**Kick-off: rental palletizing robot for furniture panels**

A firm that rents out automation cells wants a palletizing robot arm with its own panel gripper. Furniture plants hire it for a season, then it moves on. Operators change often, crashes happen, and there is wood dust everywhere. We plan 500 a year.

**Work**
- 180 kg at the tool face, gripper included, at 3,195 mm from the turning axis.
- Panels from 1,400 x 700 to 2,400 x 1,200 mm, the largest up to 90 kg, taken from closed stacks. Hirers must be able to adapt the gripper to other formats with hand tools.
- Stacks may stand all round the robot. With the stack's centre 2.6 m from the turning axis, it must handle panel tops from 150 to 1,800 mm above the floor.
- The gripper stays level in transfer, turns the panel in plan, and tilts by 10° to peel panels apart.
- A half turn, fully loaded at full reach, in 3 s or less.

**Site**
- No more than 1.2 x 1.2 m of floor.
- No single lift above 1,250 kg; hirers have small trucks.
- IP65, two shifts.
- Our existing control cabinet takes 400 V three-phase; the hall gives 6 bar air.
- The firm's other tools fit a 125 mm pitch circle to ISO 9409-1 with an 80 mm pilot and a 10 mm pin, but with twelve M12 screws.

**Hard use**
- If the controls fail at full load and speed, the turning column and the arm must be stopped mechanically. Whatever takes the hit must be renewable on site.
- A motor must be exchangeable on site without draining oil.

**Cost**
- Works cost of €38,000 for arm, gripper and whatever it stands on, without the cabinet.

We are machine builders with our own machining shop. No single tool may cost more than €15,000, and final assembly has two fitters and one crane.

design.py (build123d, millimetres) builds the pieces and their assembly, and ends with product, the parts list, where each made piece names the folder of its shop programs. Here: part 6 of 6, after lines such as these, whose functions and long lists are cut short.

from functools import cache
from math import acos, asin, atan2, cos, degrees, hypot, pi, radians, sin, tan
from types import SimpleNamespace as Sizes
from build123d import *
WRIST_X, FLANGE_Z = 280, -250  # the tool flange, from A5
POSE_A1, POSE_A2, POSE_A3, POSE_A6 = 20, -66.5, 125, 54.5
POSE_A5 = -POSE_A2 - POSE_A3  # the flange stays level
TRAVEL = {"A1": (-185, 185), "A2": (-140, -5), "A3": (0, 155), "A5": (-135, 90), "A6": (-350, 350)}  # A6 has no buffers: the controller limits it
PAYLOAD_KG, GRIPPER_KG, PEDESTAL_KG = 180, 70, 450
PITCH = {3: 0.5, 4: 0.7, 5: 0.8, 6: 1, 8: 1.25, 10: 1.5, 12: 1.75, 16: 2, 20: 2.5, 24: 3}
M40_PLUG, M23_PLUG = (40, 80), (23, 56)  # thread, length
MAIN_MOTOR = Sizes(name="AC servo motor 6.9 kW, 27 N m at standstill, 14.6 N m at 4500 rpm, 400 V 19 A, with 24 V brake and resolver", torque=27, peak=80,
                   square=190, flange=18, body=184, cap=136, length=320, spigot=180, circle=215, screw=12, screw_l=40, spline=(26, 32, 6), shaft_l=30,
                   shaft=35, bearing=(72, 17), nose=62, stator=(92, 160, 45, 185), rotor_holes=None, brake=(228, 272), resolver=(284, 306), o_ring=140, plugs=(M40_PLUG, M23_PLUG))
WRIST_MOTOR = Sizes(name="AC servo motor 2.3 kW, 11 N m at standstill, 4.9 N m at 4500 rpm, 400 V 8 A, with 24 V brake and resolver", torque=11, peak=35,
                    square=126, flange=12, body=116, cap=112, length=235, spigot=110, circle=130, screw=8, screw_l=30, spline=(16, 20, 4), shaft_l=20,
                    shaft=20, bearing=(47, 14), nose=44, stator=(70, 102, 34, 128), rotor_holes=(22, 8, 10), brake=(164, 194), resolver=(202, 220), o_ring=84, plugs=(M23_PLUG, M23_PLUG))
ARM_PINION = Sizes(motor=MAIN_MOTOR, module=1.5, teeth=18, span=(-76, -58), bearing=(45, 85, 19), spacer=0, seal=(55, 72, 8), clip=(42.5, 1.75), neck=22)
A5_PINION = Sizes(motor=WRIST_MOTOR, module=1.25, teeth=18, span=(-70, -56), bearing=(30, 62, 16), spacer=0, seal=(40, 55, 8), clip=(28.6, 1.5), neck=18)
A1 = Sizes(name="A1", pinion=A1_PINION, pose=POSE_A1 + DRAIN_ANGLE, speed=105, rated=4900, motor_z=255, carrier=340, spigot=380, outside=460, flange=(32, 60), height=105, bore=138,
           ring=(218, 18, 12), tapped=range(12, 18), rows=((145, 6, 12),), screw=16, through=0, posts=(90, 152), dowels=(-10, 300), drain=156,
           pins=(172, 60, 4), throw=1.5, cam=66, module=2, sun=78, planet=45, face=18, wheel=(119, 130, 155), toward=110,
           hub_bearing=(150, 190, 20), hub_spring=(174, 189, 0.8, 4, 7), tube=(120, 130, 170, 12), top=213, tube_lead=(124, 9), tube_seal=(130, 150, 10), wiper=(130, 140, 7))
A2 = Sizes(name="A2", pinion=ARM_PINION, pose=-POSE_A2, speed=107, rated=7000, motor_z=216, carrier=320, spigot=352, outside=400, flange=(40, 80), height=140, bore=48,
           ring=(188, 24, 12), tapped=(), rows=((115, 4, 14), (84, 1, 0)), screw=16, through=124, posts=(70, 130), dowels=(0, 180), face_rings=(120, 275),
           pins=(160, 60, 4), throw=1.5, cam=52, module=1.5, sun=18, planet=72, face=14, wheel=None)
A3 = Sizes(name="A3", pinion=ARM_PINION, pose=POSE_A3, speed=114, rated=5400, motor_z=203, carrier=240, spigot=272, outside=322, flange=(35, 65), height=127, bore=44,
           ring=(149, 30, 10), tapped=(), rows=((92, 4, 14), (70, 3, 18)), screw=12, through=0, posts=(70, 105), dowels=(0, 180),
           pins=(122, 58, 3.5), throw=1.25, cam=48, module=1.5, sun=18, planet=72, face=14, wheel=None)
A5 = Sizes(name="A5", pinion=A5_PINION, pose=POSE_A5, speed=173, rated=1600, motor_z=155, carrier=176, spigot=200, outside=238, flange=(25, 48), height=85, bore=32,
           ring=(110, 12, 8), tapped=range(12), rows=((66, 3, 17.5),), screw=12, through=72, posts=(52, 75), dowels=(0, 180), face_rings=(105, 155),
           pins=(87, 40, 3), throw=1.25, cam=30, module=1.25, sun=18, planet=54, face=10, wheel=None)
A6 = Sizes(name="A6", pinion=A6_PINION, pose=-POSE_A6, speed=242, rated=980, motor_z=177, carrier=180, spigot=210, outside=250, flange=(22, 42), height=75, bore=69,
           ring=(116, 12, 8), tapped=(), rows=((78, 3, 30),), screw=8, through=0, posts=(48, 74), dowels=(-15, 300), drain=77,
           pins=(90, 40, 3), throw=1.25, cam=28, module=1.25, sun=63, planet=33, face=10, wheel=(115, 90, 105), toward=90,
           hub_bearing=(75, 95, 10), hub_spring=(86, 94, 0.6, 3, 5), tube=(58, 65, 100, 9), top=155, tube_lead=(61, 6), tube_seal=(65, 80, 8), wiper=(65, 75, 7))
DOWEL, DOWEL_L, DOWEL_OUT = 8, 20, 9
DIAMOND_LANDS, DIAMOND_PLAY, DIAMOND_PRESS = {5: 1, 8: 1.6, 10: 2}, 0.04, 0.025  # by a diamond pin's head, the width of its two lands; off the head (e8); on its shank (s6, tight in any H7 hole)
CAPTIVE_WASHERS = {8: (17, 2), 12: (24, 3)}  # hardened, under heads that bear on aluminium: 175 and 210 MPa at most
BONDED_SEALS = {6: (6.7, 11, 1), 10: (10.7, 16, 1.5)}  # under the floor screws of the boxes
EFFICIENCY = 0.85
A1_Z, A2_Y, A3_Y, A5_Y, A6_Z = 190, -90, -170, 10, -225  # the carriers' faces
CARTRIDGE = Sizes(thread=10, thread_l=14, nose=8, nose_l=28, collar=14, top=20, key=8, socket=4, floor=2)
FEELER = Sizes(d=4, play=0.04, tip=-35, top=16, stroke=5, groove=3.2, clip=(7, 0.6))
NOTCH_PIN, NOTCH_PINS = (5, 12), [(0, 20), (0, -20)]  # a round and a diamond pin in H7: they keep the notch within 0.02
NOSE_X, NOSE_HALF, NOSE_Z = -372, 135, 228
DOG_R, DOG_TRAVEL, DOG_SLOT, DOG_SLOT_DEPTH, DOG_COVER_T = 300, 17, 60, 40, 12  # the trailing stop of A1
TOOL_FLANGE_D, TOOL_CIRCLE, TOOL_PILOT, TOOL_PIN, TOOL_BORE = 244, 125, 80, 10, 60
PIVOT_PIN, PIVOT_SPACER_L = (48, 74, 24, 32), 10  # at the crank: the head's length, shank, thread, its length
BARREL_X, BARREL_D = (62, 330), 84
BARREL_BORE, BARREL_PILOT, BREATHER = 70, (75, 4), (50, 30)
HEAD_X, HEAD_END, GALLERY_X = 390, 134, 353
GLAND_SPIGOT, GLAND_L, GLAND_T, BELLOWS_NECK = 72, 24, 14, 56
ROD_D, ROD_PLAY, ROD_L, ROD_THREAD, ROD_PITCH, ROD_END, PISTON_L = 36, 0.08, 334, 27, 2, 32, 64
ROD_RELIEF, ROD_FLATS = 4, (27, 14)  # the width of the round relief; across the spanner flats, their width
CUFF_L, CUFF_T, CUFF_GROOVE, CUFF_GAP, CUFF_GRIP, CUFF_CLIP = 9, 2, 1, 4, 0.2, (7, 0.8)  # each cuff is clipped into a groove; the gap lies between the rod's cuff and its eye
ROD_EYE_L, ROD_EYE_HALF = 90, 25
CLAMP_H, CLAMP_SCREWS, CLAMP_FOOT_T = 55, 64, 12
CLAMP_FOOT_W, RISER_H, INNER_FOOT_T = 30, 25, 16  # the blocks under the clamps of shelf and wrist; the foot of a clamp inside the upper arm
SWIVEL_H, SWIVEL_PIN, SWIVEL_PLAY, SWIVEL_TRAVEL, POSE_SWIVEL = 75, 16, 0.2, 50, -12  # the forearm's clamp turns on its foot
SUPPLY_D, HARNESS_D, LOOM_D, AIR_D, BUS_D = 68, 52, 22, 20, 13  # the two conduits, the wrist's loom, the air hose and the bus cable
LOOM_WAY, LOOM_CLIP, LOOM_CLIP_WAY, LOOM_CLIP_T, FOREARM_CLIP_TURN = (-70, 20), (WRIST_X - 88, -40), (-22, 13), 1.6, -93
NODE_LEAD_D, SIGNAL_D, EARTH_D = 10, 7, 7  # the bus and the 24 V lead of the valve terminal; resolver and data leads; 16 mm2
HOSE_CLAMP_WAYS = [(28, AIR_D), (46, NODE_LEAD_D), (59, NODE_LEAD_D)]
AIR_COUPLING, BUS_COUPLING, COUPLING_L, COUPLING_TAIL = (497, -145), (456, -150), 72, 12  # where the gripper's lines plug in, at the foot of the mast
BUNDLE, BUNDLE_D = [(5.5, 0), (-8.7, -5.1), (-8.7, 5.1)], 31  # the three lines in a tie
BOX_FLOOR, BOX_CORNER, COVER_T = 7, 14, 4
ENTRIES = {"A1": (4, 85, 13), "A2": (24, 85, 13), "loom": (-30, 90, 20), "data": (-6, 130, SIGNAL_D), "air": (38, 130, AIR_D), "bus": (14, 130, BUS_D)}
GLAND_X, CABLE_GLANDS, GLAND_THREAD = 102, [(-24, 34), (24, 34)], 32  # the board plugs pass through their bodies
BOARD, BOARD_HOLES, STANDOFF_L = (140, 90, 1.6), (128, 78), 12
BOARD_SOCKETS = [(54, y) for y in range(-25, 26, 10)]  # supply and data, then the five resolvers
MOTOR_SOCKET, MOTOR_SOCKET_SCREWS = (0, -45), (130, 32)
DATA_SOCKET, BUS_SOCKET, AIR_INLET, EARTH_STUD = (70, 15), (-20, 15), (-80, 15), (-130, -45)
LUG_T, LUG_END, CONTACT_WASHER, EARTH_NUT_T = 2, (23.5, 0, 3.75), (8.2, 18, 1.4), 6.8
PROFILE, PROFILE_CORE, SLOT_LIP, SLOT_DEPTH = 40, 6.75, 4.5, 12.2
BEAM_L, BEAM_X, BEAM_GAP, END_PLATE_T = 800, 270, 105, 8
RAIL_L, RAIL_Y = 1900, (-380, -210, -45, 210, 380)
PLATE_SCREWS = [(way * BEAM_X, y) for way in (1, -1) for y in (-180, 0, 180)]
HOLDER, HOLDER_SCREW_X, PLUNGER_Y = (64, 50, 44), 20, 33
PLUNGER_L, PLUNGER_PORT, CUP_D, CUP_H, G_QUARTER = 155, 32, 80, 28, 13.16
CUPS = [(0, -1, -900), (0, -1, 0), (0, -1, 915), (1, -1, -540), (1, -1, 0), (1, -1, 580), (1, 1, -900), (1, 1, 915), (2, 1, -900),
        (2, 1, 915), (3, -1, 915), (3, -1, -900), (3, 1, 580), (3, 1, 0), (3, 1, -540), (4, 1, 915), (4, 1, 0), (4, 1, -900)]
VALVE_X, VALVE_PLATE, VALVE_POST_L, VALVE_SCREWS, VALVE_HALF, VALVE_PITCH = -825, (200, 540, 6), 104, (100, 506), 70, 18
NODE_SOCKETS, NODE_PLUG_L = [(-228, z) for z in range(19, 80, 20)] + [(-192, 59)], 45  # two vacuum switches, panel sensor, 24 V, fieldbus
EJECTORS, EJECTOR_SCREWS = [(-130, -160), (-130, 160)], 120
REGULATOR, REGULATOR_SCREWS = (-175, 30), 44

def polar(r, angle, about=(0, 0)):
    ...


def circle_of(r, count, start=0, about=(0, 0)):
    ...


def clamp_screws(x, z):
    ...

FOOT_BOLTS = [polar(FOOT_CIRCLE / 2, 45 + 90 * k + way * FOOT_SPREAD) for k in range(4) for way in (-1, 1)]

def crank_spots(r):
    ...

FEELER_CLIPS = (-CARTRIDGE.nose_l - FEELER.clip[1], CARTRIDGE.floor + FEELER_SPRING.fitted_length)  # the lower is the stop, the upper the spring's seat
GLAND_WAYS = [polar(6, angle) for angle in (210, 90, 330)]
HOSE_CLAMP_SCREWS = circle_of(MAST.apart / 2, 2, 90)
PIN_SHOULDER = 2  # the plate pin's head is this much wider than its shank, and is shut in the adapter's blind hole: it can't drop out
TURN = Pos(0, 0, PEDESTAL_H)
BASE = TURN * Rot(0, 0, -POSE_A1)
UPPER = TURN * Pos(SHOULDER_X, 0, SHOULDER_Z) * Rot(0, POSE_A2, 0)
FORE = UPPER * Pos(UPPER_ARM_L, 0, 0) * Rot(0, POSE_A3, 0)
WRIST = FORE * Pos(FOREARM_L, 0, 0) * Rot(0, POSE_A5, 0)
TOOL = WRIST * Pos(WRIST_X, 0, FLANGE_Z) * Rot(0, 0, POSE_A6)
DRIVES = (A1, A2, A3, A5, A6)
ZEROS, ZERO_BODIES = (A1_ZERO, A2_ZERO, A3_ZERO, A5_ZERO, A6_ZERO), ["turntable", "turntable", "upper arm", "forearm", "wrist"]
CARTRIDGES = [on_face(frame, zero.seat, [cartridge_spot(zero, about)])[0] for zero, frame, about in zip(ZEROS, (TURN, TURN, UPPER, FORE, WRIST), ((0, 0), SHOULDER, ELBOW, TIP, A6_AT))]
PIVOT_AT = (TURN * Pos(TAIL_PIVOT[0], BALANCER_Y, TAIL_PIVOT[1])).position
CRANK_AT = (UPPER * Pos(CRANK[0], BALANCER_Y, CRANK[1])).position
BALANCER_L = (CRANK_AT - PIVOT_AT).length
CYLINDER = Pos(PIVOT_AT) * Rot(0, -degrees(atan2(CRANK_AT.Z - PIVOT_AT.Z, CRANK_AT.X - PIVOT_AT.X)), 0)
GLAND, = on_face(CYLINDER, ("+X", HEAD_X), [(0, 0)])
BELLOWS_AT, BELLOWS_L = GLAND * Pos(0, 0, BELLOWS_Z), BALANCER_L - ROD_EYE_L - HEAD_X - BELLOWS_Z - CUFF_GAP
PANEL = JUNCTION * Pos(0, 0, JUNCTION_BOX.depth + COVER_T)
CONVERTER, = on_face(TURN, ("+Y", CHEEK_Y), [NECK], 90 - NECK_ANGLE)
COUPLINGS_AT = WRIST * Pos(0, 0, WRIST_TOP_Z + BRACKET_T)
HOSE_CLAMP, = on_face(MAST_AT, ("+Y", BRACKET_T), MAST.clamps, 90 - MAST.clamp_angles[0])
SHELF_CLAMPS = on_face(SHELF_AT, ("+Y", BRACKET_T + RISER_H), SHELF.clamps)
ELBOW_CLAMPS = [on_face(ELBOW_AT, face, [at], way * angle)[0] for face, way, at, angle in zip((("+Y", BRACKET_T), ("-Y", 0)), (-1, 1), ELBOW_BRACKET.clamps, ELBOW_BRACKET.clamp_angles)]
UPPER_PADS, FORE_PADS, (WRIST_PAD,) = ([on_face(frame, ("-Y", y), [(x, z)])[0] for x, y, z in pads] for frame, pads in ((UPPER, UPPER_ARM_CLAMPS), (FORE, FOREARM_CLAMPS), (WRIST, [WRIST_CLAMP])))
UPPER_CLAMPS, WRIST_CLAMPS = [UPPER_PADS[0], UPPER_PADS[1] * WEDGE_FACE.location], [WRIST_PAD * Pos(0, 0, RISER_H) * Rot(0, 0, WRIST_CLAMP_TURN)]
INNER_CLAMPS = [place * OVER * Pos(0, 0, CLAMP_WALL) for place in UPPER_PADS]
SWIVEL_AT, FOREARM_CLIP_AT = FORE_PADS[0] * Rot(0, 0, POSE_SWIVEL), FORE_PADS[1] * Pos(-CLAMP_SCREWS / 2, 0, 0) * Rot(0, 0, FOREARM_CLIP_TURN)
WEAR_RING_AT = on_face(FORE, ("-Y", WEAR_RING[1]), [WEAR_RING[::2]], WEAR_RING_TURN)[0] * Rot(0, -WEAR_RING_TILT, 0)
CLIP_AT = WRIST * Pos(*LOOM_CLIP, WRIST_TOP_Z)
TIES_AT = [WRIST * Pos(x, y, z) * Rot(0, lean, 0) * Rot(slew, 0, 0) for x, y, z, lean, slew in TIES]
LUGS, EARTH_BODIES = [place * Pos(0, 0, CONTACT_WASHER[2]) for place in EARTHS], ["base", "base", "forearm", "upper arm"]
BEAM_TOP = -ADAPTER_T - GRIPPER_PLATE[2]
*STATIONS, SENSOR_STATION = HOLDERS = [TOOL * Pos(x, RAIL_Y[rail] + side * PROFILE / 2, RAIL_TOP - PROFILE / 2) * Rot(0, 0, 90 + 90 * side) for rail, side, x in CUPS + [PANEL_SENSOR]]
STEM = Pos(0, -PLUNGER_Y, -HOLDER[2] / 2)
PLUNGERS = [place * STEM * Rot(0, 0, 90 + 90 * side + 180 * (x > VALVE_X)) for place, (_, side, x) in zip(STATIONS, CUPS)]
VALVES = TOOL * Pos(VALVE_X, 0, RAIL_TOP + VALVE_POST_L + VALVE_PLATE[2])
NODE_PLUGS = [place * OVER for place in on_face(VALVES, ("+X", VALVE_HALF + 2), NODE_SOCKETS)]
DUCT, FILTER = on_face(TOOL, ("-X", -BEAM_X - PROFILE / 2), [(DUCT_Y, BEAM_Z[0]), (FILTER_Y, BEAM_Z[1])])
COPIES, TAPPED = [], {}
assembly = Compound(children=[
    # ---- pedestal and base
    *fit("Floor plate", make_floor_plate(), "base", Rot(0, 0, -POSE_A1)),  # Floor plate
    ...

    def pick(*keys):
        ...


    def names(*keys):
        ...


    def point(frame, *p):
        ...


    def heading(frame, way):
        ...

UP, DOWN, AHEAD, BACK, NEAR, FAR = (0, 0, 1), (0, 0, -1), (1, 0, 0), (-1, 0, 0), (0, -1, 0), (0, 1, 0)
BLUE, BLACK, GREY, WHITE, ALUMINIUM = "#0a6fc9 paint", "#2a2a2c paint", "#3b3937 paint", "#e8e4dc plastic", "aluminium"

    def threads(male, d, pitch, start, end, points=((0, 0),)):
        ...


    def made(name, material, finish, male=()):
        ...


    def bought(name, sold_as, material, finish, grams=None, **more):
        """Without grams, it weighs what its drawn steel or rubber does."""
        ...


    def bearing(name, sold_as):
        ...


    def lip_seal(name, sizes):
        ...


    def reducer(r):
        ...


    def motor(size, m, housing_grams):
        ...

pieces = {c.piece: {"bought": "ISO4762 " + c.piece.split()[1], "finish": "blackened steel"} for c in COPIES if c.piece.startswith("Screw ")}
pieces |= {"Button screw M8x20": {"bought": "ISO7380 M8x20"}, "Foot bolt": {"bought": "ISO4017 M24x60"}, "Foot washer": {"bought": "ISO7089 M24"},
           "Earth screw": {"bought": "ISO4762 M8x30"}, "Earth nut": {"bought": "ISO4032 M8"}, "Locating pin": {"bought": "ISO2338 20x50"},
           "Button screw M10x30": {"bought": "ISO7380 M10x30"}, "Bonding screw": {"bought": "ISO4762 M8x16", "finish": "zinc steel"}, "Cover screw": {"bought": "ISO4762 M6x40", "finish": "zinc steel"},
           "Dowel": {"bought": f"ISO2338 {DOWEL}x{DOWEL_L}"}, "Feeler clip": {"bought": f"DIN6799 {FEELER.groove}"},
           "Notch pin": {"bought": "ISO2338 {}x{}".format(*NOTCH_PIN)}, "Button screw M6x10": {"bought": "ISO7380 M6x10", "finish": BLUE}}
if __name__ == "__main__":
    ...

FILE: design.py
    for entry in (
        *(made(name, "mild steel S235", BLUE) for name in ("Floor plate", "Pedestal tube", "Top plate", "Hand hole cover")),
        *(made(name, "mild steel S235", BLACK) for name in ("Connector panel", "Converter lid", "Conduit shelf", "Elbow bracket")),
        made("Hose mast", "mild steel S235", GREY), made("Coupling plate", "mild steel S235", "zinc steel"),
        made("Base", "ductile iron", GREY), made("Turntable", "ductile iron", BLUE), made("Upper arm", "ductile iron", BLUE),
        made("Forearm", "aluminium A356", BLUE), made("Wrist housing", "aluminium A356", BLUE),  # both come from the foundry heat-treated to T6
        made("Junction box", "aluminium A356", BLACK), made("Converter box", "aluminium A356", BLACK),
        made("Motor plate", "aluminium 6061-T6", BLUE),
        *(made(name + " pinion", "case-hardening steel 16MnCr5", "steel") for name in ("A1", "Arm", "A5", "A6")),
        *(made(name, "structural steel S355", "blackened steel") for name in ("Pivot spacer", "A1 pinion spacer", "A6 pinion spacer")),
        *(made(name, "steel C45", "blackened steel") for name in ("A1 guard tube", "A6 guard tube")),
        *(made(name, "HDPE", WHITE) for name in ("Shoulder buffer", "Stop buffer", "Wrist buffer")),  # PE 1000
        *(made(name, "alloy steel 42CrMo4", "blackened steel") for name in ("Stop dog", "Tail pin")),
        made("Tool flange", "steel C45", BLUE), made("Notch block", "steel C45", "blackened steel"), made("Dog buffer", "PA6", WHITE),
        made("Zeroing cartridge", "free-cutting steel 11SMnPb30", "zinc steel", threads(True, CARTRIDGE.thread, PITCH[CARTRIDGE.thread], -3, -CARTRIDGE.thread_l)),
        made("Feeler", "stainless steel 420", "steel"), made("Feeler spring", "spring steel", "steel"),
        made("Converter board", "FR4", "green plastic"),
        *(made(name, "structural steel S355", BLACK) for name in ("Cylinder eye", "Cylinder barrel", "Cylinder head", "Rod eye", "Eye cover", "Dog cover")),
        made("Gland", "ductile iron", BLACK), made("Piston", "ductile iron", "steel"),
        made("Piston rod", "alloy steel 42CrMo4", "chrome", threads(True, ROD_THREAD, ROD_PITCH, -ROD_RELIEF, -ROD_END) + threads(True, ROD_THREAD, ROD_PITCH, ROD_L + ROD_RELIEF, ROD_L + ROD_END)),
        made("Pivot pin", "alloy steel 42CrMo4", "blackened steel", threads(True, PIVOT_PIN[2], 3, -PIVOT_PIN[1] - 6, -PIVOT_PIN[1] - PIVOT_PIN[3])),
        *(made(name, "aluminium 6061-T6", ALUMINIUM) for name in ("Adapter", "Gripper plate", "Valve plate")),
        *(made(name, "aluminium 6063-T6", ALUMINIUM) for name in ("Beam", "Beam post", "Rail", "Cup holder", "Valve post")),
        made("End plate", "aluminium 6061-T6", GREY), *(made(name, "aluminium 6063-T6", BLACK) for name in ("Clamp riser", "Clamp wedge")),
        *map(reducer, DRIVES), motor("Main", MAIN_MOTOR, 7000), motor("Wrist", WRIST_MOTOR, 2400),
        bearing("A1 hub bearing", "ball bearing 61830, 150 x 190 x 20"), bearing("A6 hub bearing", "ball bearing 61815, 75 x 95 x 10"),
        bearing("Main pinion bearing", "ball bearing 6209-2RS, 45 x 85 x 19"), bearing("Wrist pinion bearing", "ball bearing 6206-2RS, 30 x 62 x 16"),
        bearing("Pivot bearing", "sealed cylindrical roller bearing NNF 5009, 45 x 75 x 40"),
        lip_seal("A1 tube seal", A1.tube_seal), lip_seal("A6 tube seal", A6.tube_seal), lip_seal("Main pinion seal", ARM_PINION.seal), lip_seal("Wrist pinion seal", A5_PINION.seal),
        *(bought(r.name + " tube wiper", "press-in dust wiper {} x {} x {} / 10 for swivelling shafts".format(*r.wiper), "rubber NBR", "black rubber") for r in (A1, A6)),
        bought("A1 hub wave washer", "wave spring washer for bearing 61830, 189 x 174 x 0.8, 8 high when free, 530 N", "spring steel", "steel", flexible=True),
        bought("A6 hub wave washer", "wave spring washer for bearing 61815, 94 x 86 x 0.6, 5.5 high when free, 160 N", "spring steel", "steel", flexible=True),
        bought("Main pinion circlip", "shaft circlip DIN 471 45 x 1.75", "spring steel", "blackened steel", flexible=True),
        bought("Wrist pinion circlip", "shaft circlip DIN 471 30 x 1.5", "spring steel", "blackened steel", flexible=True),
        bought("Motor plate O-ring", "O-ring 255 x 2.5, NBR 70", "rubber NBR", "black rubber"), bought("Gland O-ring", "O-ring 68 x 2.5, NBR 90", "rubber NBR", "black rubber"),
        *(bought(r.name + " tube O-ring", f"O-ring {r.bore - 4} x 2.5, NBR 70", "rubber NBR", "black rubber") for r in (A1, A6)),
        *(bought(f"Bonded seal M{d}", "bonded seal M{}, {} x {} x {}, nitrile, 400 bar".format(d, *sizes), "zinc steel", "zinc steel") for d, sizes in BONDED_SEALS.items()),
        *(bought(name, f"self-adhesive EPDM foam cord 4 x 3, {length} long", "EPDM foam", "black rubber", length / 200) for name, length in (("Panel gasket", 1060), ("Lid gasket", 620))),
        bought("Cable entry plate", "slit cable entry grommet plate 160 x 90, IP65", "rubber EPDM", "black rubber"),
        bought("Rod seal", "hydraulic rod seal 36 x 46 x 7, polyurethane u-cup, 400 bar", "polyurethane 93 shore a", "blue", 4.33), bought("Piston seal", "hydraulic piston seal 60 x 70 x 7, 400 bar", "rubber NBR", "black rubber"),
        bought("Rod wiper", "press-in rod wiper 36 x 44 x 5", "rubber NBR", "black rubber"),
        *(bought(name, f"split guide band 10 x 1.5 for a {d} mm {part}, PTFE with bronze", "PTFE", "#6b5a3a plastic", grams, flexible=True)
          for name, d, part, grams in (("Rod band", ROD_D, "rod", 5), ("Piston band", BARREL_BORE, "bore", 10))),
        *(bought(name, "vented rod bellows, cuffs 31 / 54, nine folds 44 / 90, 45 to 310 long", "rubber NBR", "#8a8680 plastic") for name in ("Bellows", "Bellows cuff")),
        *(bought(name, f"stepless ear clip {d}, band 7 x 0.8", "stainless steel 304", "steel", flexible=True) for name, d in (("Gland cuff clip", 57), ("Rod cuff clip", 34))),
        bought("Accumulator", "diaphragm accumulator 0.75 l, nitrogen, 250 bar, M18x1.5 with captive seal", "steel", GREY, 3200, threads=threads(True, 18, 1.5, 0, -12)),
        bought("Pressure gauge", "back-entry pressure gauge 63, 0 to 250 bar, M14x1.5 with captive seal", "stainless steel 304", "white paint", 210, threads=threads(True, 14, 1.5, 0, -12)),
        bought("Filling valve", "filling valve with burst disc and cap, 250 bar, M14x1.5 with captive seal", "brass", "brass", threads=threads(True, 14, 1.5, 0, -12)),
        bought("Breather", "sintered breather plug M8", "brass", "brass", threads=threads(True, 8, 1.25, 0, -8)),
        bought("Flatted pin", "flatted locating pin 20 f7 x 50", "hardened steel", "steel"),
        *(bought(name, f"diamond locating pin {d} x {length}, shank s6, head {d + shoulder} e8 with lands {DIAMOND_LANDS[d + shoulder]} wide", "hardened steel", "steel")
          for name, d, length, shoulder in (("Diamond pin", DOWEL, DOWEL_L, 0), ("Notch diamond pin", *NOTCH_PIN, 0), ("Flange pin", TOOL_PIN, DOWEL_L, 0), ("Plate pin", DOWEL, DOWEL_L, PIN_SHOULDER))),
        bought("Buffer sleeve", "flanged compression limiter for M6, 10 x 6, flange 12.5", "steel", "zinc steel"),
        bought("Oil plug", "magnetic screw plug DIN908 M16x1.5 with captive seal", "steel", "zinc steel", threads=threads(True, 16, 1.5, 0, -12)),  # each gearbox has one on top and a drain at its lowest point
        bought("Drain plug", "taper screw plug DIN906 M10x1, steel, hexagon socket 5", "steel", "zinc steel", threads=threads(True, 10, 1, 0, -8)),
        bought("Gallery plug", "screw plug M16x1.5 with captive seal, 400 bar", "steel", "zinc steel", threads=threads(True, 16, 1.5, 0, -12)),
        bought("Eye bolt", "eye bolt DIN580 M16, 700 kg, steel C15E, zinc-plated", "forged steel C15E", "zinc steel", 273, threads=threads(True, 16, 2, 0, -27)),
        *(bought(f"Washer screw M{d}x{length}", "socket cap screw M{}x{}, 10.9, with captive hardened washer {} x {}".format(d, length, *CAPTIVE_WASHERS[d]), "steel", "blackened steel",
                 threads=threads(True, d, PITCH[d], tip + 2 * d + 12, tip)) for d, length in ((8, 45), (8, 65), (12, 55)) for tip in [CAPTIVE_WASHERS[d][1] - length]),
        bought("Inner clamp", "slim hinged conduit clamp, size 52, with two M8 nuts in its foot", "PA6", "#55555a plastic", 140, threads=threads(False, 8, 1.25, 0, INNER_FOOT_T, clamp_screws(0, 0))),
        bought("Edge guard", "self-adhesive edge protection strip, EPDM angle 16 x 7 x 3, 375 long", "rubber EPDM", "black rubber"),
        bought("Earth lug", "bare ring terminal 16 mm2, M8", "copper, tinned", "tin", 4.5), bought("Contact washer", "toothed contact washer M8, 8.2 x 18 x 1.4", "steel", "zinc steel"),
        bought("Supply clamp", "hinged conduit clamp, size 70, with foot", "PA6", "#55555a plastic", 260), bought("Harness clamp", "hinged conduit clamp, size 52, with foot", "PA6", "#55555a plastic", 220),
        *(bought(name, f"hinged conduit clamp, size 70, on a swivel foot that turns {SWIVEL_TRAVEL} degrees each way, with side holder 22", "PA6", "#55555a plastic", grams)
          for name, grams in (("Forearm clamp", 220), ("Swivel foot", 110))),
        bought("Wear ring", "split wear ring for corrugated conduit, size 70", "PA6", "#55555a plastic", 150),
        bought("Loom clip", "rubber-lined P-clip 22, DIN 3016", "steel", "zinc steel", 18), bought("Forearm clip", "rubber-lined P-clip 22, band 20, DIN 3016", "steel", "zinc steel", 24),
        bought("Hose clamp", "split hose clamp 20 / 10 / 10 with M8 inserts", "PP", "black plastic", 130, threads=threads(False, 8, 1.25, 0, 14, HOSE_CLAMP_SCREWS)),
        bought("Main power plug", "keyed power plug M40, 8 pins, 630 V 70 A", "zinc", "steel", 380, threads=threads(True, M40_PLUG[0], 1, 0, 11)),
        bought("Power plug", "keyed power plug M23, 8 pins, 630 V 30 A", "zinc", "steel", 110, threads=threads(True, M23_PLUG[0], 1, 0, 11)),
        bought("Resolver plug", "keyed signal plug M23, 12 pins, 160 V 7 A", "zinc", "steel", 100, threads=threads(True, M23_PLUG[0], 1, 0, 11)),
        bought("Node plug", "keyed plug M12, 5 pins, 60 V 4 A", "zinc", "steel", 25, threads=threads(True, 12, 1, 0, 11)),
        bought("Bus coupling", "bulkhead socket M20x1.5 with keyed plug M23, 17 pins, 60 V 7 A", "brass", "steel", 180, threads=threads(True, 20, 1.5, 0, -COUPLING_TAIL)),
        bought("Air coupling", "bulkhead quick-release coupling M20x1.5 with plug, for 13 mm hose, 10 bar", "brass", "steel", 190, threads=threads(True, 20, 1.5, 0, -COUPLING_TAIL)),
        bought("Motor socket", "heavy-duty connector size 24 B, bulkhead housing with gasket; 70 A modules for A1 to A3, 40 A for A5 and A6; 690 V", "aluminium", "grey paint", 420),
        bought("Data socket", "panel socket M23, 17 pins, 60 V 7 A, M20x1.5 with captive seal", "brass", "steel", 70, threads=threads(True, 20, 1.5, 0, -10)),
        bought("Air inlet", "bulkhead hose coupling M20x1.5 with captive seal, 10 bar", "brass", "brass", threads=threads(True, 20, 1.5, 0, -10)),
        bought("Lock nut", "gland lock nut M20x1.5, brass", "brass", "steel", threads=threads(False, 20, 1.5, 0, 5)),
        bought("Cable gland", "cable gland M32x1.5, brass, with slit insert for 3 x 7 mm", "brass", "steel", 95, threads=threads(True, GLAND_THREAD, 1.5, 0, -8)),
        bought("Stand-off", "hexagon stand-off M3 x 12, male and female", "brass", "brass", threads=threads(True, 3, 0.5, 0, -6) + threads(False, 3, 0.5, STANDOFF_L, STANDOFF_L - 7)),
        bought("Heavy washer", "heavy washer DIN 7349, 8.4 x 21 x 4", "mild steel", "zinc steel"),
        bought("Slot nut", "T-slot nut for profile, slot 8, M8, steel, with a ball that keeps its place", "mild steel", "zinc steel", 12.6, threads=threads(False, 8, 1.25, 1.2, -6.4)),
        bought("Spring plunger", "vacuum cup stem with inside spring, M16x1, G1/4, with swivel elbow for 8 mm tube", "steel", "steel", 240,
               threads=threads(True, 16, 1, 0, HOLDER[2] + 4) + threads(False, G_QUARTER, 1.337, -PLUNGER_L, 12 - PLUNGER_L)),
        bought("Suction cup", "vacuum suction cup 80 mm, flat, G1/4 male, 270 N", "silicone", "#d8d8d2 plastic", 60, threads=threads(True, G_QUARTER, 1.337, 0, 10)),
        bought("Panel sensor", "diffuse photoelectric sensor M16x1, 24 V 30 mA", "brass", "steel", 60, threads=threads(True, 16, 1, 0, -60)),
        bought("Valve terminal", "valve terminal with fieldbus node, 18 vacuum valves, 24 V 1.5 A", "aluminium", "#c9c9c4 plastic", 6500,
               threads=[{"male": False, "d": 12, "pitch": 1, "from": [VALVE_HALF + 2, *p], "to": [VALVE_HALF - 12, *p]} for p in NODE_SOCKETS]),
        bought("Rail cap", "press-in end cap for slotted profile 40 x 40", "PA6", "#8d8d88 plastic", 5),
        bought("Ejector", "multi-stage vacuum ejector with non-return valve and vacuum switch, 6 bar, 24 V", "aluminium", "black plastic", 1100, threads=threads(False, 6, 1, 0, -12, circle_of(EJECTOR_SCREWS / 2, 2))),
        bought("Air regulator", "pressure regulator G1/2 with locking knob, 0.5 to 10 bar", "aluminium", "black plastic", 450, threads=threads(False, 6, 1, 0, -12, circle_of(REGULATOR_SCREWS / 2, 2))),
        bought("Vacuum filter", "vacuum filter G1/2 with bracket", "PP", "white plastic", 350), bought("Cable duct", "slotted wiring duct 50 x 30, 560 long", "PVC", "#9aa5a8 plastic", 150),
    ):
        pieces |= entry

    # ---- Joints, gear trains and drives
    def hinge(name, on, moves, frame, axis=UP, **more):
        return {"name": name, "type": "hinge", "on": on, "moves": moves, "at": point(frame), "axis": heading(frame, axis), **more}

    LINKS, POSES = ["base", "turntable", "upper arm", "forearm", "wrist", "gripper"], (POSE_A1, POSE_A2, POSE_A3, POSE_A5, POSE_A6)
    SEATS = {"A1": "Turntable-1", "A2": "Motor plate-1", "A3": "Forearm-1", "A5": "Wrist housing-1", "A6": "Wrist housing-1"}
    LINK_PIECES = dict(zip(LINKS, ("Base-1", "Turntable-1", "Upper arm-1", "Forearm-1", "Wrist housing-1", "Tool flange-1")))
    joints, couples, drives, joins = [], [], [], []
    for r, angle, parent, child in zip(DRIVES, POSES, LINKS, LINKS[1:]):
        a, way, sun = r.name, 1 if child == r.case_body else -1, r.name + (" centre gear" if r.wheel else " rotor")
        (pinion,), (_, stator, rotor, *_) = names(a + " pinion"), names(a + " motor")
        joints += [hinge(a, parent, child, r.frame, range=[end - angle for end in TRAVEL[a]]), hinge(a + " rotor", r.case_body, a + " rotor", r.seat)]
        for k, place in enumerate(r.cranks, 1):
            joints.append(hinge(f"{a} crank {k}", r.carrier_body, f"{a} crank {k}", place))
            couples.append({"follows": f"{a} crank {k}", "drive": sun, "ratio": -r.pins[1] / r.ratio, "between": [f"{a} eccentric shaft-{k}", sun + "-1" if r.wheel else pinion], "planet": True})
        for k, place in enumerate(r.discs, 1):
            joints.append(hinge(f"{a} disc {k}", a + " crank 2", f"{a} disc {k}", place * Pos(*crank_spots(r)[1]), UP if k == 1 else DOWN))
            couples.append({"follows": f"{a} disc {k}", "drive": a + " crank 2", "ratio": -1, "between": [f"{a} cycloid disc-{k}", a + " eccentric shaft-2"], "unit": True})
        if r.wheel:
            joints.append(hinge(a + " centre gear", r.case_body, a + " centre gear", r.roof))
            couples += [{"follows": a + " centre gear", "drive": a, "ratio": -way * r.ratio, "between": [a + " centre gear-1", a + " sun bearing-1"], "unit": True},
                        {"follows": a + " rotor", "drive": a + " centre gear", "ratio": -r.stage, "between": [pinion, a + " centre gear-1"]}]
            joins += [[a + " hub bearing inner-1", a + " centre gear-1", "press"], [a + " tube seal-1", SEATS[a], "press"], [a + " tube wiper-1", SEATS[a], "press"]]
        else:
            couples.append({"follows": a + " rotor", "drive": a, "ratio": -way * r.ratio, "between": [pinion, a + " eccentric shaft-1"], "planet": True})
        joins += [[c.name, pinion, "press"] for c in COPIES if c.tag.startswith(a + " pinion bearing") and c.piece.endswith("inner")]  # the outer rings slide in, and the motor's spigot keeps them there
        joins += [[*names(a + " pinion seal"), SEATS[a], "press"], [*names(a + " case dowel"), LINK_PIECES[r.case_body], "press"], [*names(a + " carrier dowel"), LINK_PIECES[r.carrier_body], "press"]]
        gain = r.ratio * r.stage * EFFICIENCY
        drives.append({"joint": a, "by": [stator, rotor], "rated": round(min(r.pinion.motor.torque * gain, r.rated)), "peak": round(min(r.pinion.motor.peak * gain, 2.5 * r.rated)), "speed": r.speed, "brake": True})
    # Rated is what a drive holds, or moves slowly, without end. At top speed that falls to 2.8, 3.1 and 2.9 kN m on A1 to A3; a move lasts seconds, and draws on the peak.

    stops, springs = [], []
    for k, (r, zero, place, body, angle) in enumerate(zip(DRIVES, ZEROS, CARTRIDGES, ZERO_BODIES, POSES), 1):
        name, notch = r.name + " feeler", ("Base-1", "Upper arm-1", "Forearm-1", "Wrist housing-1", "Notch block-1")[k - 1]
        joints.append({"name": name, "type": "slide", "on": body, "moves": f"feeler {k}", "at": point(place), "axis": heading(place, DOWN), "range": [0, FEELER.stroke], "after": {r.name: zero.at - angle}})
        stops += [{"joint": name, "at": 0, "between": [*names(f"stop clip {k}"), f"Zeroing cartridge-{k}"]}, {"joint": name, "at": FEELER.stroke, "between": [f"Feeler-{k}", notch]}]
        springs.append({"copy": f"Feeler spring-{k}", "from": [body, point(place, 0, 0, CARTRIDGE.floor)], "to": [f"feeler {k}", point(place, 0, 0, FEELER_CLIPS[1])]})

    # The balancer pulls 42 kN at 150 bar on its 198 mm crank: 8.2 kN m of the 12.6 that the stretched arm asks of A2. Over the whole range it leaves
    # the drive 5.2 kN m at most, against 5.5 rated and 16.4 at peak. A fast stroke warms the gas to 187 bar.
    joints += [hinge("balancer swing", "turntable", "cylinder", CYLINDER, FAR),
               {"name": "balancer stroke", "type": "slide", "on": "cylinder", "moves": "piston", "at": point(GLAND), "axis": heading(CYLINDER, AHEAD),
                "range": [end + ROD_L + ROD_EYE_L - BALANCER_L for end in (BARREL_X[0] - BARREL_PILOT[1] + PISTON_L, HEAD_X - GLAND_L)]},  # from end to end; the arm uses -24 to 187, and 212 when it upsets its buffer
               hinge("trailing stop", "base", "stop dog", BASE * Pos(0, 0, NOSE_Z), range=[-DOG_TRAVEL, DOG_TRAVEL]),
               hinge("conduit swivel", "forearm", "swivel", SWIVEL_AT, range=[way * SWIVEL_TRAVEL - POSE_SWIVEL for way in (-1, 1)]),  # the wrist's loop steers it
               hinge("wear ring", "forearm", "wear ring", WEAR_RING_AT, AHEAD, slack=True)]  # it turns freely, captive in the conduit's corrugations
    joins += [["Pedestal tube-1", "Floor plate-1", "weld"], ["Top plate-1", "Pedestal tube-1", "weld"],  # MIG fillets
              ["Cylinder barrel-1", "Cylinder eye-1", "weld"], ["Cylinder head-1", "Cylinder barrel-1", "weld"],  # bevel and fillet, 6 mm of throat: a stroke changes their stress by 30 MPa
              ["Locating pin-1", "Top plate-1", "press"], *([pin, "Tool flange-1", "press"] for pin in names("Flange pin", "Notch pin", "Notch diamond pin")), ["Dowel-1", "Adapter-1", "press"], ["Plate pin-1", "Gripper plate-1", "press"],  # the round pins are m6 in H7, drawn at nominal size
              ["Pivot bearing outer-1", "Cylinder eye-1", "press"], ["Pivot bearing outer-2", "Rod eye-1", "press"], ["Cable entry plate-1", "Junction box-1", "press"],
              ["Tail pin-1", "Turntable-1", "press"], ["Rod wiper-1", "Gland-1", "press"], *([cap, rail, "press"] for cap, rail in zip(names("Rail cap"), 2 * names("Rail"))),
              ["Bellows-1", "Gland-1", "press"], ["Bellows cuff-1", "Piston rod-1", "press"],  # rubber that is stretched on
              ["Gland cuff clip-1", "Bellows-1", "clamp"], ["Rod cuff clip-1", "Bellows cuff-1", "clamp"], ["Edge guard-1", "Upper arm-1", "glue"],
              ["Flatted pin-1", "Top plate-1", "glue"],  # retaining compound
              ["Dog buffer-1", "Base-1", "glue"], ["Dog buffer-2", "Base-1", "glue"], ["Panel gasket-1", "Junction box-1", "glue"], ["Lid gasket-1", "Converter box-1", "glue"]]

    # ---- Order of assembly
    def put(*keys, way=UP, travel=200):
        """The copies of each key in turn, coming from that way in their own frame."""
        steps = []
        for key in keys:
            ways = {}
            for c in pick(key):
                ways.setdefault(tuple(heading(c.place, way)), []).append(c.name)
            steps += [{"put": copies, "from": list(direction), "travel": travel} for direction, copies in ways.items()]
        return steps

    def together(key, direction, travel=300):
        return [{"put": names(key), "from": list(direction), "travel": travel}]

    def steered(name, frame, *moves):
        """One copy that comes by several moves; they are given in that frame, from its place outward."""
        return [{"put": [name], "path": [list(Vector(heading(frame, move)) * Vector(move).length) for move in moves]}]

    def aside(name, steps, direction, travel=300, **more):
        return [{"group": name, "steps": steps}, {"put": ["@" + name], "from": list(direction), "travel": travel, **more}]

    def reducer_in(r, way=DOWN):
        return together(r.name + " reducer", heading(r.frame, way))

    def dowels_in(*joints):
        return put(*(joint + " dowel" for joint in joints), way=DOWN, travel=30)

    def cartridge_in(k):
        steps = (put(f"Feeler-{k}") + put(f"spring clip {k}", way=BACK, travel=10) + put(f"Feeler spring-{k}", f"Zeroing cartridge-{k}", way=DOWN, travel=70)
                 + put(f"stop clip {k}", way=BACK, travel=10))
        return aside(f"cartridge {k}", steps, heading(CARTRIDGES[k - 1], UP), 50)

    def hollow_reducer_in(r):
        """Its centre gear comes loose: the hub bearing is pressed onto it on the bench, and it then slides into the sun bearing."""
        a = r.name
        wheel = aside(a + " wheel", put(a + " centre gear", a + " hub"), UP)
        return (put(a + " tube seal", way=DOWN) + dowels_in(a + " case") + aside(a + " gearbox", reducer_in(r) + wheel + put(a + " hub wave washer"), DOWN) + put(a + " case", travel=70)
                + aside(a + " guard", put(a + " guard tube", a + " tube O-ring"), DOWN, 250) + put(a + " tube"))

    def motor_in(r):
        a, out = r.name, heading(r.seat, UP)
        bearings = [a + " pinion bearing 1", *[a + " pinion spacer", a + " pinion bearing 2"] * bool(r.pinion.spacer)]
        return (put(a + " pinion seal") + aside(a + " input", put(a + " pinion", *bearings, a + " circlip"), out)
                + put(a + " motor", a + " motor screws") + put(a + " plugs", way=DOWN, travel=20))

    def rail_on(k):
        """Its holders are screwed on first, while a driver can reach them."""
        steps = put(f"Rail-{k + 1}") + together(f"rail nuts {k}", heading(TOOL, BACK), RAIL_L + 30) + put(f"holders {k}", way=NEAR, travel=10) + put(f"holder screws {k}")
        return aside(f"cup rail {k + 1}", steps, DOWN)

    order = [
        *put("Floor plate", "Pedestal tube", "Top plate", "Locating pin", "Flatted pin"),
        *aside("column", put("Turntable", "Tail pin") + cartridge_in(1) + cartridge_in(2) + hollow_reducer_in(A1) + steered("A1 tube wiper-1", TURN, (0, 0, 55), (0, 400, 0))
               + aside("foot", put("Base", "Dog buffer", "Stop dog") + together("Dog cover", UP) + put("dog cover") + dowels_in("A1 carrier"), DOWN) + put("A1 carrier"), UP),
        *({"put": [name], "path": [[0, 0, 80], list(300 * Vector(heading(BASE, (*p, 0))))]} for key in ("Foot washer", "Foot bolt") for name, p in zip(names(key), FOOT_BOLTS)),
        *put("Junction box", "junction seals", "junction box", "Cable entry plate", "Panel gasket"),
        *aside("socket panel", put("Connector panel", "Motor socket", "sockets", "socket nuts", "Earth screw"), heading(PANEL, UP)), *put("panel"),
        *dowels_in("A2 case"), *reducer_in(A2), *put("A2 case"),
        *aside("link", put("Upper arm", "Shoulder buffer", "shoulder sleeves", "shoulder buffers", "Button screw M6x10", travel=80) + dowels_in("A2 carrier", "A3 carrier") + cartridge_in(3), NEAR), *put("A2 carrier", travel=320),
        *aside("A2 cover", put("Motor plate", "Motor plate O-ring", way=DOWN), FAR), *put("motor plate"),
        *aside("elbow", put("Forearm", "Hand hole cover", "hand hole", "Stop buffer", "Wrist buffer", "forearm sleeves", "forearm buffers", travel=55) + dowels_in("A3 case", "A5 carrier") + cartridge_in(4) + reducer_in(A3) + put("A3 case"), FAR), *put("A3 carrier"),
        *reducer_in(A5, UP), *put("A5 carrier"),
        *aside("hand", put("Wrist housing") + dowels_in("A5 case") + cartridge_in(5) + hollow_reducer_in(A6) + put("A6 tube wiper")
               + aside("flange", put("Tool flange") + put("Flange pin", "Notch diamond pin", way=DOWN) + put("Notch pin", "Notch block", "notch block", "Drain plug") + dowels_in("A6 carrier"), DOWN) + put("A6 carrier"), FAR, 400), *put("A5 case"),
        *put("Oil plug", "Eye bolt", travel=50),
        *put("Converter box", "converter seals", "converter box", "Stand-off", "Converter board", "board", "Cable gland", travel=80),
        *(step for r in DRIVES for step in motor_in(r)),
        *put("Lid gasket", "Converter lid", "converter lid", travel=80),
        *aside("balancer", [
            *put("Cylinder eye", "Cylinder barrel"), *put("Cylinder head", way=AHEAD),
            *aside("plunger", put("Piston", "Piston seal", "Piston band", "Piston rod"), heading(CYLINDER, AHEAD), 400),
            *aside("rod guide", put("Gland", "Gland O-ring", "Rod band", "Rod seal", way=DOWN) + put("Rod wiper"), heading(CYLINDER, AHEAD)),
            *put("gland"), *aside("boot", put("bellows", "Rod cuff clip") + put("Gland cuff clip", way=DOWN), heading(CYLINDER, AHEAD)),  # the clips are pinched once the cuffs lie in their grooves
            *put("Rod eye", way=AHEAD), *put("hydraulics", "tail bearing", "crank bearing", "Pivot spacer", travel=80)],
            NEAR, turn={"at": list(PIVOT_AT), "axis": NEAR, "angle": 20}),  # onto the tail pin, then swung down into the crank
        *put("Pivot pin", "Eye cover", "Cover screw"),
        *aside("shelf", put("Conduit shelf", "shelf risers", "shelf clamps", "shelf feet"), NEAR), *aside("loop ends", put("Elbow bracket", "elbow clamps", "elbow feet"), NEAR),
        *steered("Inner clamp-1", UPPER, (-200, 0, 0), (0, -150, 0)),  # by the open heel
        *steered("Inner clamp-2", UPPER, (110, 0, -5), (0, -19, 0), (35, 0, 0), (0, -150, 0)), *put("Edge guard", travel=30), *put("Clamp wedge", "wedge", travel=90),  # by the harness's hole
        *put("Hose mast", travel=50), *put("Coupling plate", way=AHEAD), *put("brackets", "arm clamps", "arm feet", travel=50),
        *put("elbow screws", travel=300), *put("swivel clamp", "swivel foot", "wrist riser", "wrist clamp", "wrist foot", "Wear ring", travel=60),
        *put("under lugs", "Earth lug", "Bonding screw", "Earth nut-1", "site washer 1", "site washer 2", "Earth nut-2", travel=30),
        *put("Air coupling", "Bus coupling", "coupling nuts", travel=20),
        *aside("tool plate", put("Adapter", "Dowel", way=DOWN) + aside("pinned plate", put("Gripper plate", "Plate pin", way=DOWN), DOWN)
               + put("Ejector", "Air regulator", way=DOWN) + put("ejectors"), DOWN), *put("tool", travel=60),
        *aside("suction frame", [
            *put("Beam"), *together("beam nuts", heading(TOOL, FAR), BEAM_L + 30), *put("Beam post", way=AHEAD), *put("post washers", "posts", "End plate", "end plates"),
            *(step for k in range(len(RAIL_Y)) for step in rail_on(k)), *put("rail washers", "rails", "Rail cap"),
            *put("Spring plunger", "Suction cup", way=DOWN), *put("Panel sensor"),
            *put("beam fittings", "fitting screws", "Valve post", "Valve plate", "valve plate", "Valve terminal", "valves"), *put("Node plug", way=DOWN, travel=20)], DOWN),
        *({"put": [name], "path": [[0, 0, 26], list(400 * Vector(heading(TOOL, (x, 0, 0))))]} for name, (x, _) in zip(names("frame"), PLATE_SCREWS)),
    ]

    # ---- Cables
    FRAMES = {"base": BASE, "turntable": TURN, "upper arm": UPPER, "forearm": FORE, "wrist": WRIST, "gripper": TOOL}

    def via(body, *points, frame=None):
        """Points on a body: x, y, z, and the heading there if three more numbers follow."""
        frame = frame or FRAMES[body]
        return [[body, point(frame, *p[:3]), *([heading(frame, p[3:])] if p[3:] else [])] for p in points]

    def held(body, clamps, stations=(-22, 22), height=CLAMP_H):
        return [p for clamp in clamps for p in via(body, *((x, 0, height, *AHEAD) for x in stations), frame=clamp)]

    def plugged(r, k, way=UP):
        return via(r.case_body, (0, 0, -r.pinion.motor.plugs[k][1], *way), frame=r.plugs[k])

    def at_node(k, way=UP):
        return via("gripper", (0, 0, -NODE_PLUG_L, *way), frame=NODE_PLUGS[k])

    def cable(d, finish, *runs):
        return {"d": d, "finish": finish, "through": [p for run in runs for p in run]}

    def up_a1(line, finish, socket, behind, x, *runs):
        """From the connector panel, through the entry plate, and up the guard tube at x."""
        y, z, d = ENTRIES[line]
        return cable(d, finish, via("base", (*socket, -behind, *DOWN), frame=PANEL), via("base", (NOSE_X - 16, y, z, *AHEAD), (x - 65, y, z, *AHEAD), (x, y, A1_Z - 5, *UP)), *runs)

    def to_board(k):
        y, z = (middle + off for middle, off in zip(CABLE_GLANDS[k // 3], GLAND_WAYS[k % 3]))
        return via("turntable", (GLAND_X + 30, y, z, *BACK), (GLAND_X - 10, y, z, *BACK), (*BOARD_SOCKETS[k], BOX_FLOOR + STANDOFF_L + 7), frame=CONVERTER)

    def from_elbow(k, y, z):
        return via("forearm", (22, y, CLAMP_H + z, *AHEAD), frame=ELBOW_CLAMPS[k])

    def to_swivel(off, *between):
        """From the end of the elbow's loop into the forearm's conduit."""
        return from_elbow(0, off, 0) + via("forearm", *between) + via("swivel", (-22, 0, SWIVEL_H + off, *AHEAD), frame=SWIVEL_AT)

    def clipped(body, clip):
        return via(body, *((LOOM_CLIP_WAY[0], y, LOOM_CLIP_WAY[1], *FAR) for y in (-12, 12)), frame=clip)

    def from_clip(x, side):
        return via("wrist", (LOOM_CLIP_WAY[0] + x, 12, LOOM_CLIP_WAY[1] + 5 * side, *FAR), frame=CLIP_AT)

    def to_coupling(side, low, coupling, z):
        return via("wrist", (22, -14 * side, CLAMP_H + 8 * side, *AHEAD), frame=WRIST_CLAMPS[0]) + via("wrist", (340, -206 - 6 * side, -138 - 16 * side), low) + via("wrist", (*coupling, z, *UP), frame=COUPLINGS_AT)

    def over_wrist(k, coupling, z, off, *round_mast):
        """From its coupling round the mast, through its clamp and the ties, and down the hollow A6."""
        (x, y), (u, v) = coupling, BUNDLE[k]
        return (via("wrist", (x, y + off, z, *UP), frame=COUPLINGS_AT) + via("wrist", *round_mast) + via("wrist", *((x, 0, HOSE_CLAMP_WAYS[k][0], *BACK) for x in (18, -18)), frame=HOSE_CLAMP)
                + via("wrist", (475, -128 + 13 * k, 318 - 20 * bool(k), -2, -1, 0)) + [p for tie in TIES_AT for p in via("wrist", (u, v, 0, *UP), frame=tie)]
                + via("wrist", *((WRIST_X - u, v, level, *DOWN) for level in (-55, -130))))

    def vacuum_tube(k):
        """From valve k, between the beams, to its cup."""
        (rail, side, x), port = CUPS[k], 76 + VALVE_PITCH * (k - (len(CUPS) - 1) / 2)
        y, level = RAIL_Y[rail] + side * (PROFILE / 2 + PLUNGER_Y), -122 + 11 * (k % 3)
        lane = -50 if (rail, side) == (1, 1) else y
        way = [(-640 + 6 * k, (port + y) / 2, -85)] if x < VALVE_X else [(-660, (port + y) / 2, -60)] if x < -BEAM_X else [(-580, (port + lane) / 2, -20 - 4 * k), *((u, lane, level, *AHEAD) for u in (-330, 330) if u < x), (x - 220, y, level, *AHEAD)]
        return cable(8, "#8d8d88 plastic" if k % 3 else "black rubber", via("gripper", (VALVE_HALF, port, 40, *AHEAD), frame=VALVES), via("gripper", *way),
                     via("gripper", (7, 0, HOLDER[2] + PLUNGER_PORT, *BACK), frame=PLUNGERS[k]))

    CONDUIT, LEAD, HOSE, EARTH = "#3c3c3e plastic", "black rubber", "#1a7fe0 plastic", "#9ac21c plastic"
    cables = [
        # motor and brake lines of A1 and A2, and the loom of A3, A5 and A6
        up_a1("A1", LEAD, (-12, MOTOR_SOCKET[1]), 14, -8, via("turntable", (-10, 10, 405, *UP)), plugged(A1, 0)),
        up_a1("A2", LEAD, (-36, MOTOR_SOCKET[1]), 14, 26, via("turntable", (32, 14, 405, *UP), (52, 75, 590), (68, 140, 665), (125, 168, 700), (188, 182, 703)), plugged(A2, 0)),
        up_a1("loom", LEAD, (25, MOTOR_SOCKET[1]), 14, 20, via("turntable", (10, -35, 385, *UP), (-65, -35, 458, *BACK), (-165, -30, 462, *BACK))),
        # data and 24 V to the converter board, and its resolver lines
        up_a1("data", LEAD, DATA_SOCKET, 10, 40, via("turntable", (38, -14, 405, *UP), (52, 55, 510), (48, 135, 562)), to_board(0)),
        cable(SIGNAL_D, LEAD, plugged(A1, 1, DOWN), via("turntable", (-62, 28, 530), (0, 24, 528), (42, 62, 558), (44, 140, 582)), to_board(1)),
        cable(SIGNAL_D, LEAD, plugged(A2, 1, DOWN), via("turntable", (212, 222, 655), (110, 228, 650), (48, 212, 600)), to_board(2)),
        *(cable(SIGNAL_D, LEAD, via("turntable", (-165, -10, 454 + 8 * k, *AHEAD), (-60, -10, 462 + 8 * k), (25, 5, 505 + 8 * k), (58, 70, 570 + 8 * k), (62, 140, 606 + 8 * k)), to_board(3 + k)) for k in range(3)),
        # the harness conduit: through the tail's window, behind the balancer's swing, clamped at both ends inside the upper arm, and round the elbow.
        # Each joint has a loop of its own between two clamps: 670 long at the shoulder and 1060 at the elbow.
        # Both conduits are highly flexible corrugated polyurethane, of the grade for continuous flexing on robots: the 52 at R 120, the 68 at R 150
        # The elbow's loops are wide and round, so that A3 swings them more than it bends them
        cable(HARNESS_D, CONDUIT, via("turntable", (-162, -20, 471, -6, -1, 3), (-300, -149, 534, -1, -3, 0), (-269, -307, 518, 3, -3, -1)), held("turntable", SHELF_CLAMPS[1:]),
              via("turntable", (263, -370, 462, 17, 6, 8)), via("upper arm", (47, -237, 10, 10, 3, 2)), held("upper arm", INNER_CLAMPS, (-48, -16)),
              via("upper arm", (1134, -246, 8, 21, -13, 1), (1229, -338, 10, 29, -41, -1), (1292, -452, -9, 18, -44, -15), (1329, -558, -77, 10, -32, -37)),
              via("forearm", (163, -606, 110, 39, -1, 32), (258, -560, 184, 29, 34, 22), (301, -443, 222, 2, 49, 7)), held("forearm", ELBOW_CLAMPS[1:])),
        cable(13, LEAD, from_elbow(1, 8, 11), via("forearm", (205, -160, 218), (185, -40, 180), (165, 76, 150), (140, 86, 70), (122, 94, 8)), plugged(A3, 0)),
        cable(7, LEAD, from_elbow(1, -6, 13), via("forearm", (219, -160, 220), (200, -40, 176), (182, 85, 146), (150, 104, 80), (116, 118, 32)), plugged(A3, 1)),
        # the loom of A5 and A6: its loop at the wrist is 510 long from clip to clip
        cable(LOOM_D, LEAD, from_elbow(1, 4, -9), via("forearm", (227, -211, 194, -8, 38, -31), (232, -165, 134, 14, 22, -43), (275, -141, 57, 31, 6, -39), (356, -133, -15, 42, 2, -27)),
              via("forearm", *((x, *LOOM_WAY, *AHEAD) for x in (-22, 22)), frame=FORE_PADS[0]), clipped("forearm", FOREARM_CLIP_AT),
              via("forearm", (1096, -164, -3, 22, -11, 4), (1184, -208, 25, 44, -17, 18)), via("wrist", (86, -215, -11, 41, 14, -25), (152, -151, -49, 21, 44, -10)), clipped("wrist", CLIP_AT)),
        *(cable(d, LEAD, from_clip(-4, side), via("wrist", (166, 50, -32 + 8 * side), (150, 165, -5 + 15 * side)), plugged(A5, k)) for k, d, side in ((0, 9, -1), (1, 7, 1))),
        *(cable(d, LEAD, from_clip(5, side), via("wrist", (184, 35, -50 + 6 * side)), plugged(A6, k)) for k, d, side in ((0, 9, 1), (1, 7, -1))),
        # air and fieldbus: up A1, along the outside of both arms in the supply conduit, and through A6
        up_a1("air", HOSE, AIR_INLET, 10, -14, via("turntable", (0, 38, 400, *UP), (-70, 44, 472, *BACK), (-190, 52, 472, *BACK))),
        up_a1("bus", LEAD, BUS_SOCKET, 10, -38, via("turntable", (-32, 24, 410, *UP), (-95, 42, 494, *BACK), (-190, 58, 494, *BACK))),
        cable(SUPPLY_D, CONDUIT, via("turntable", (-190, 60, 480, *BACK), (-391, 35, 446, -17, -10, -2), (-448, -285, 495, 6, -8, 2)), held("turntable", SHELF_CLAMPS[:1]),
              via("turntable", (76, -471, 519, 7, -1, 0), (266, -429, 596, 4, 3, 4)), held("upper arm", UPPER_CLAMPS[:1]), via("upper arm", (843, -334, -12, 16, -1, 0)), held("upper arm", UPPER_CLAMPS[1:]),
              via("upper arm", (1173, -453, 20, 38, -33, -2), (1266, -561, -8, 25, -39, -18), (1319, -672, -86, 10, -34, -35), (1323, -748, -209, -6, -15, -47)),  # the elbow's loop, 1320 long
              via("forearm", (323, -752, 147, 47, 13, 11), (442, -673, 161, 31, 39, -1), (493, -538, 146, 3, 49, -8), (461, -399, 122, -24, 43, -7)), held("forearm", ELBOW_CLAMPS[:1])),
        cable(AIR_D, HOSE, to_swivel(-9, (285, -236, 105, -24, 43, -10), (275, -182, 85, 9, 44, -21), (318, -134, 51, 43, 16, -21), (425, -144, 21, 47, -17, -7))),
        cable(BUS_D, LEAD, to_swivel(12, (298, -222, 99, -25, 38, -21), (288, -178, 68, 8, 37, -33), (329, -142, 25, 43, 10, -23), (431, -162, 6, 23, -10, 1))),
        cable(SUPPLY_D, CONDUIT, held("swivel", [SWIVEL_AT], height=SWIVEL_H), via("forearm", (801, -197, -45, 49, -3, -7)), held("wear ring", [WEAR_RING_AT], [0], 0),  # the wrist's loop, 950 from clamp to clamp
              via("wrist", (16, -217, -22, 41, -1, -28)), held("wrist", WRIST_CLAMPS)),
        cable(BUS_D, LEAD, to_coupling(1, (415, -171, -182), BUS_COUPLING, -COUPLING_L)),
        cable(AIR_D, HOSE, to_coupling(-1, (445, -180, -142), AIR_COUPLING, COVER_T - COUPLING_TAIL)),
        cable(AIR_D, HOSE, over_wrist(0, AIR_COUPLING, COVER_T + COUPLING_L, 0, (528, -130, 78), (578, -100, 120), (616, -91, 185)),
              via("gripper", (-2, 11, -25, *DOWN), (-55, 22, -88, *BACK), (REGULATOR[0] + 32, REGULATOR[1], -80, *BACK))),
        cable(16, "#c9c9c4 plastic", via("gripper", (REGULATOR[0] - 32, REGULATOR[1], -80, *BACK), (-250, 36, -88, *BACK), (-330, 40, -88, *BACK), (-560, -60, -10)), via("gripper", (VALVE_HALF + 2, -130, 50, *BACK), frame=VALVES)),
        *(cable(NODE_LEAD_D, finish, over_wrist(k, BUS_COUPLING, COUPLING_TAIL, off, (472, -130 + off, 2), (520, -90 + off, 54), (569, -70 + off, 112), (608, -66 + off, 180)),
                via("gripper", (off, -12, -25, *DOWN), (-70, -20 + off, -86, *BACK), (-330, -22 + off, -86, *BACK), (-560, -150 - 3 * off, -20)), at_node(5 - k))
          for k, finish, off in ((1, LEAD, -5), (2, "#d6d2b4 plastic", 5))),
        *(cable(3, LEAD, via("wrist", *((*polar(BUNDLE_D / 2 + 1.5, a), 0, *polar(1, a + 90), 0) for a in range(0, 361, 60)), frame=tie)) for tie in TIES_AT),  # the cable ties
        # the gripper: air to the ejectors, vacuum through the filter to the valves and on to the cups, switches and sensor
        *(cable(d, "#c9c9c4 plastic", start, via("gripper", (-540, (y - 170) / 2, -60), (-330, y + across, -85, *AHEAD), (x - 80, y + across, -78, *AHEAD)))
          for k, (x, y) in enumerate(EJECTORS) for d, start, across in ((10, via("gripper", (VALVE_HALF + 2, 12 * k - 160, 24, *AHEAD), frame=VALVES), -28), (5, at_node(k, DOWN), -16))),
        *(cable(12, "#c9c9c4 plastic", via("gripper", (x - 40, y, BEAM_TOP - 58, *DOWN), (-240, y / 8 - 40, -112, *BACK), (-310, y / 8 - 25, -112)), via("gripper", (106, -28, 52 + y / 16, *BACK), frame=FILTER)) for x, y in EJECTORS),
        cable(16, "#c9c9c4 plastic", via("gripper", (51, -28, 94, *UP), frame=FILTER), via("gripper", (-560, -110, -70)), via("gripper", (VALVE_HALF + 2, -108, 26, *BACK), frame=VALVES)),
        cable(5, LEAD, via("gripper", (0, 0, 60, *UP), frame=SENSOR_STATION * STEM), via("gripper", (330, 70, -90, *BACK), (-330, 70, -90, *BACK), (-560, -100, -45)), at_node(2)),
        *map(vacuum_tube, range(len(CUPS))),
        # earth: from the stud on the panel to the base, and from the harness to both arms
        cable(EARTH_D, EARTH, via("base", (*LUG_END, *AHEAD), (72, 6, 0), (96, 36, -70), frame=LUGS[0]), via("base", (*LUG_END, *BACK), frame=LUGS[1])),
        cable(EARTH_D, EARTH, from_elbow(1, -14, 0), via("forearm", (238, -190, 218), (230, -132, 170), (232, -118, 62)), via("forearm", (*LUG_END, *BACK), frame=LUGS[2])),
        cable(EARTH_D, EARTH, via("upper arm", (144, -216, 24), (146, -186, 46), (108, -152, 66)), via("upper arm", (*LUG_END, *BACK), frame=LUGS[3])),
    ]

    def move(seconds, a1, a2, a3, a6):
        """One move of the cycle; A5 keeps the gripper level."""
        return {"move": {"A1": a1, "A2": a2, "A3": a3, "A5": -a2 - a3, "A6": a6}, "seconds": seconds}

    product = {
        "name": "Five-axis palletizing robot, 180 kg, with panel gripper",
        "yearly": 500,
        "pieces": pieces,
        "bodies": {body: [c.name for c in COPIES if c.body == body] for body in dict.fromkeys(c.body for c in COPIES)},
        "joins": joins,
        "joints": joints,
        "couples": couples,
        "drives": drives,
        "loops": [{"between": ["piston", "upper arm"], "at": list(CRANK_AT), "axis": [0, 1, 0]}],
        "followers": [{"joint": "trailing stop", "between": ["Stop dog-1", "Turntable-1"], "pushed": True}],
        # the buffers of A2, A3 and A5 lie 1.5 degrees beyond the ranges, and meet nothing in service
        "stops": [{"joint": "trailing stop", "at": DOG_TRAVEL, "between": ["Stop dog-1", "Dog buffer-1"]}, {"joint": "trailing stop", "at": -DOG_TRAVEL, "between": ["Stop dog-1", "Dog buffer-2"]}, *stops],
        "springs": [{"copy": "Bellows-1", "from": ["cylinder", point(BELLOWS_AT)], "to": ["piston", point(BELLOWS_AT, 0, 0, BELLOWS_L - CUFF_L)]}, *springs],
        "tools": [{"on": "Tool flange-1", "at": point(TOOL), "payload_kg": PAYLOAD_KG}],  # in use, the gripper counts toward this
        # Rails, all from the controller's cabinet, which also holds the servo amplifiers and the two-channel stop circuit that cuts them:
        #   3 x 400 V from the 600 V link, motor socket: A1, A2, A3 19 A (56 peak, 6 mm2, 70 A plugs); A5, A6 8 A (25 peak, 2.5 mm2, 30 A plugs)
        #   24 V brakes, motor socket: 1.3 A (A1 to A3) and 0.8 A, a pair in each motor line, from the cabinet's brake outputs
        #   24 V 0.5 A and RS-485, first data socket: the converter board; it feeds and reads five resolvers and temperature sensors by the resolver plugs
        #   24 V 2 A and fieldbus, second data socket: the valve terminal; its inputs take two vacuum switches and the panel sensor
        #   6 bar air, air inlet: regulator, valve terminal and ejectors.  Earth: 16 mm2 to the earth screw, and a core in each motor line
        "cables": cables,
        "order": order,
        "show": [move(0.8, 0, 12, -3, 0), move(1, 0, -14, -12, 0), move(2, -190, 5, -40, 90), move(1, -190, 32, -52, 90), move(0.8, -190, 0, -25, 90), move(2, 0, 0, 0, 0)],
        "stands": False,
        "mounted": ["Floor plate-1"],  # on eight M20 resin anchors, which belong to the floor of its fenced cell
        "spec": {"grams": 1000 * (1093 + PEDESTAL_KG + GRIPPER_KG), "volts": 400, "ip": 65,
                 "loads": [{"in": "Cylinder barrel-1", "bar": 190}],
                 # 0.8 bar of vacuum, drawn from a cup through its stem
                 "flows": [{"of": "air", "bar": 0.8, "in": point(PLUNGERS[0], 0, 0, -PLUNGER_L - 12), "out": point(PLUNGERS[0], 4, 0, HOLDER[2] + PLUNGER_PORT), "bore": 4}]},
    }
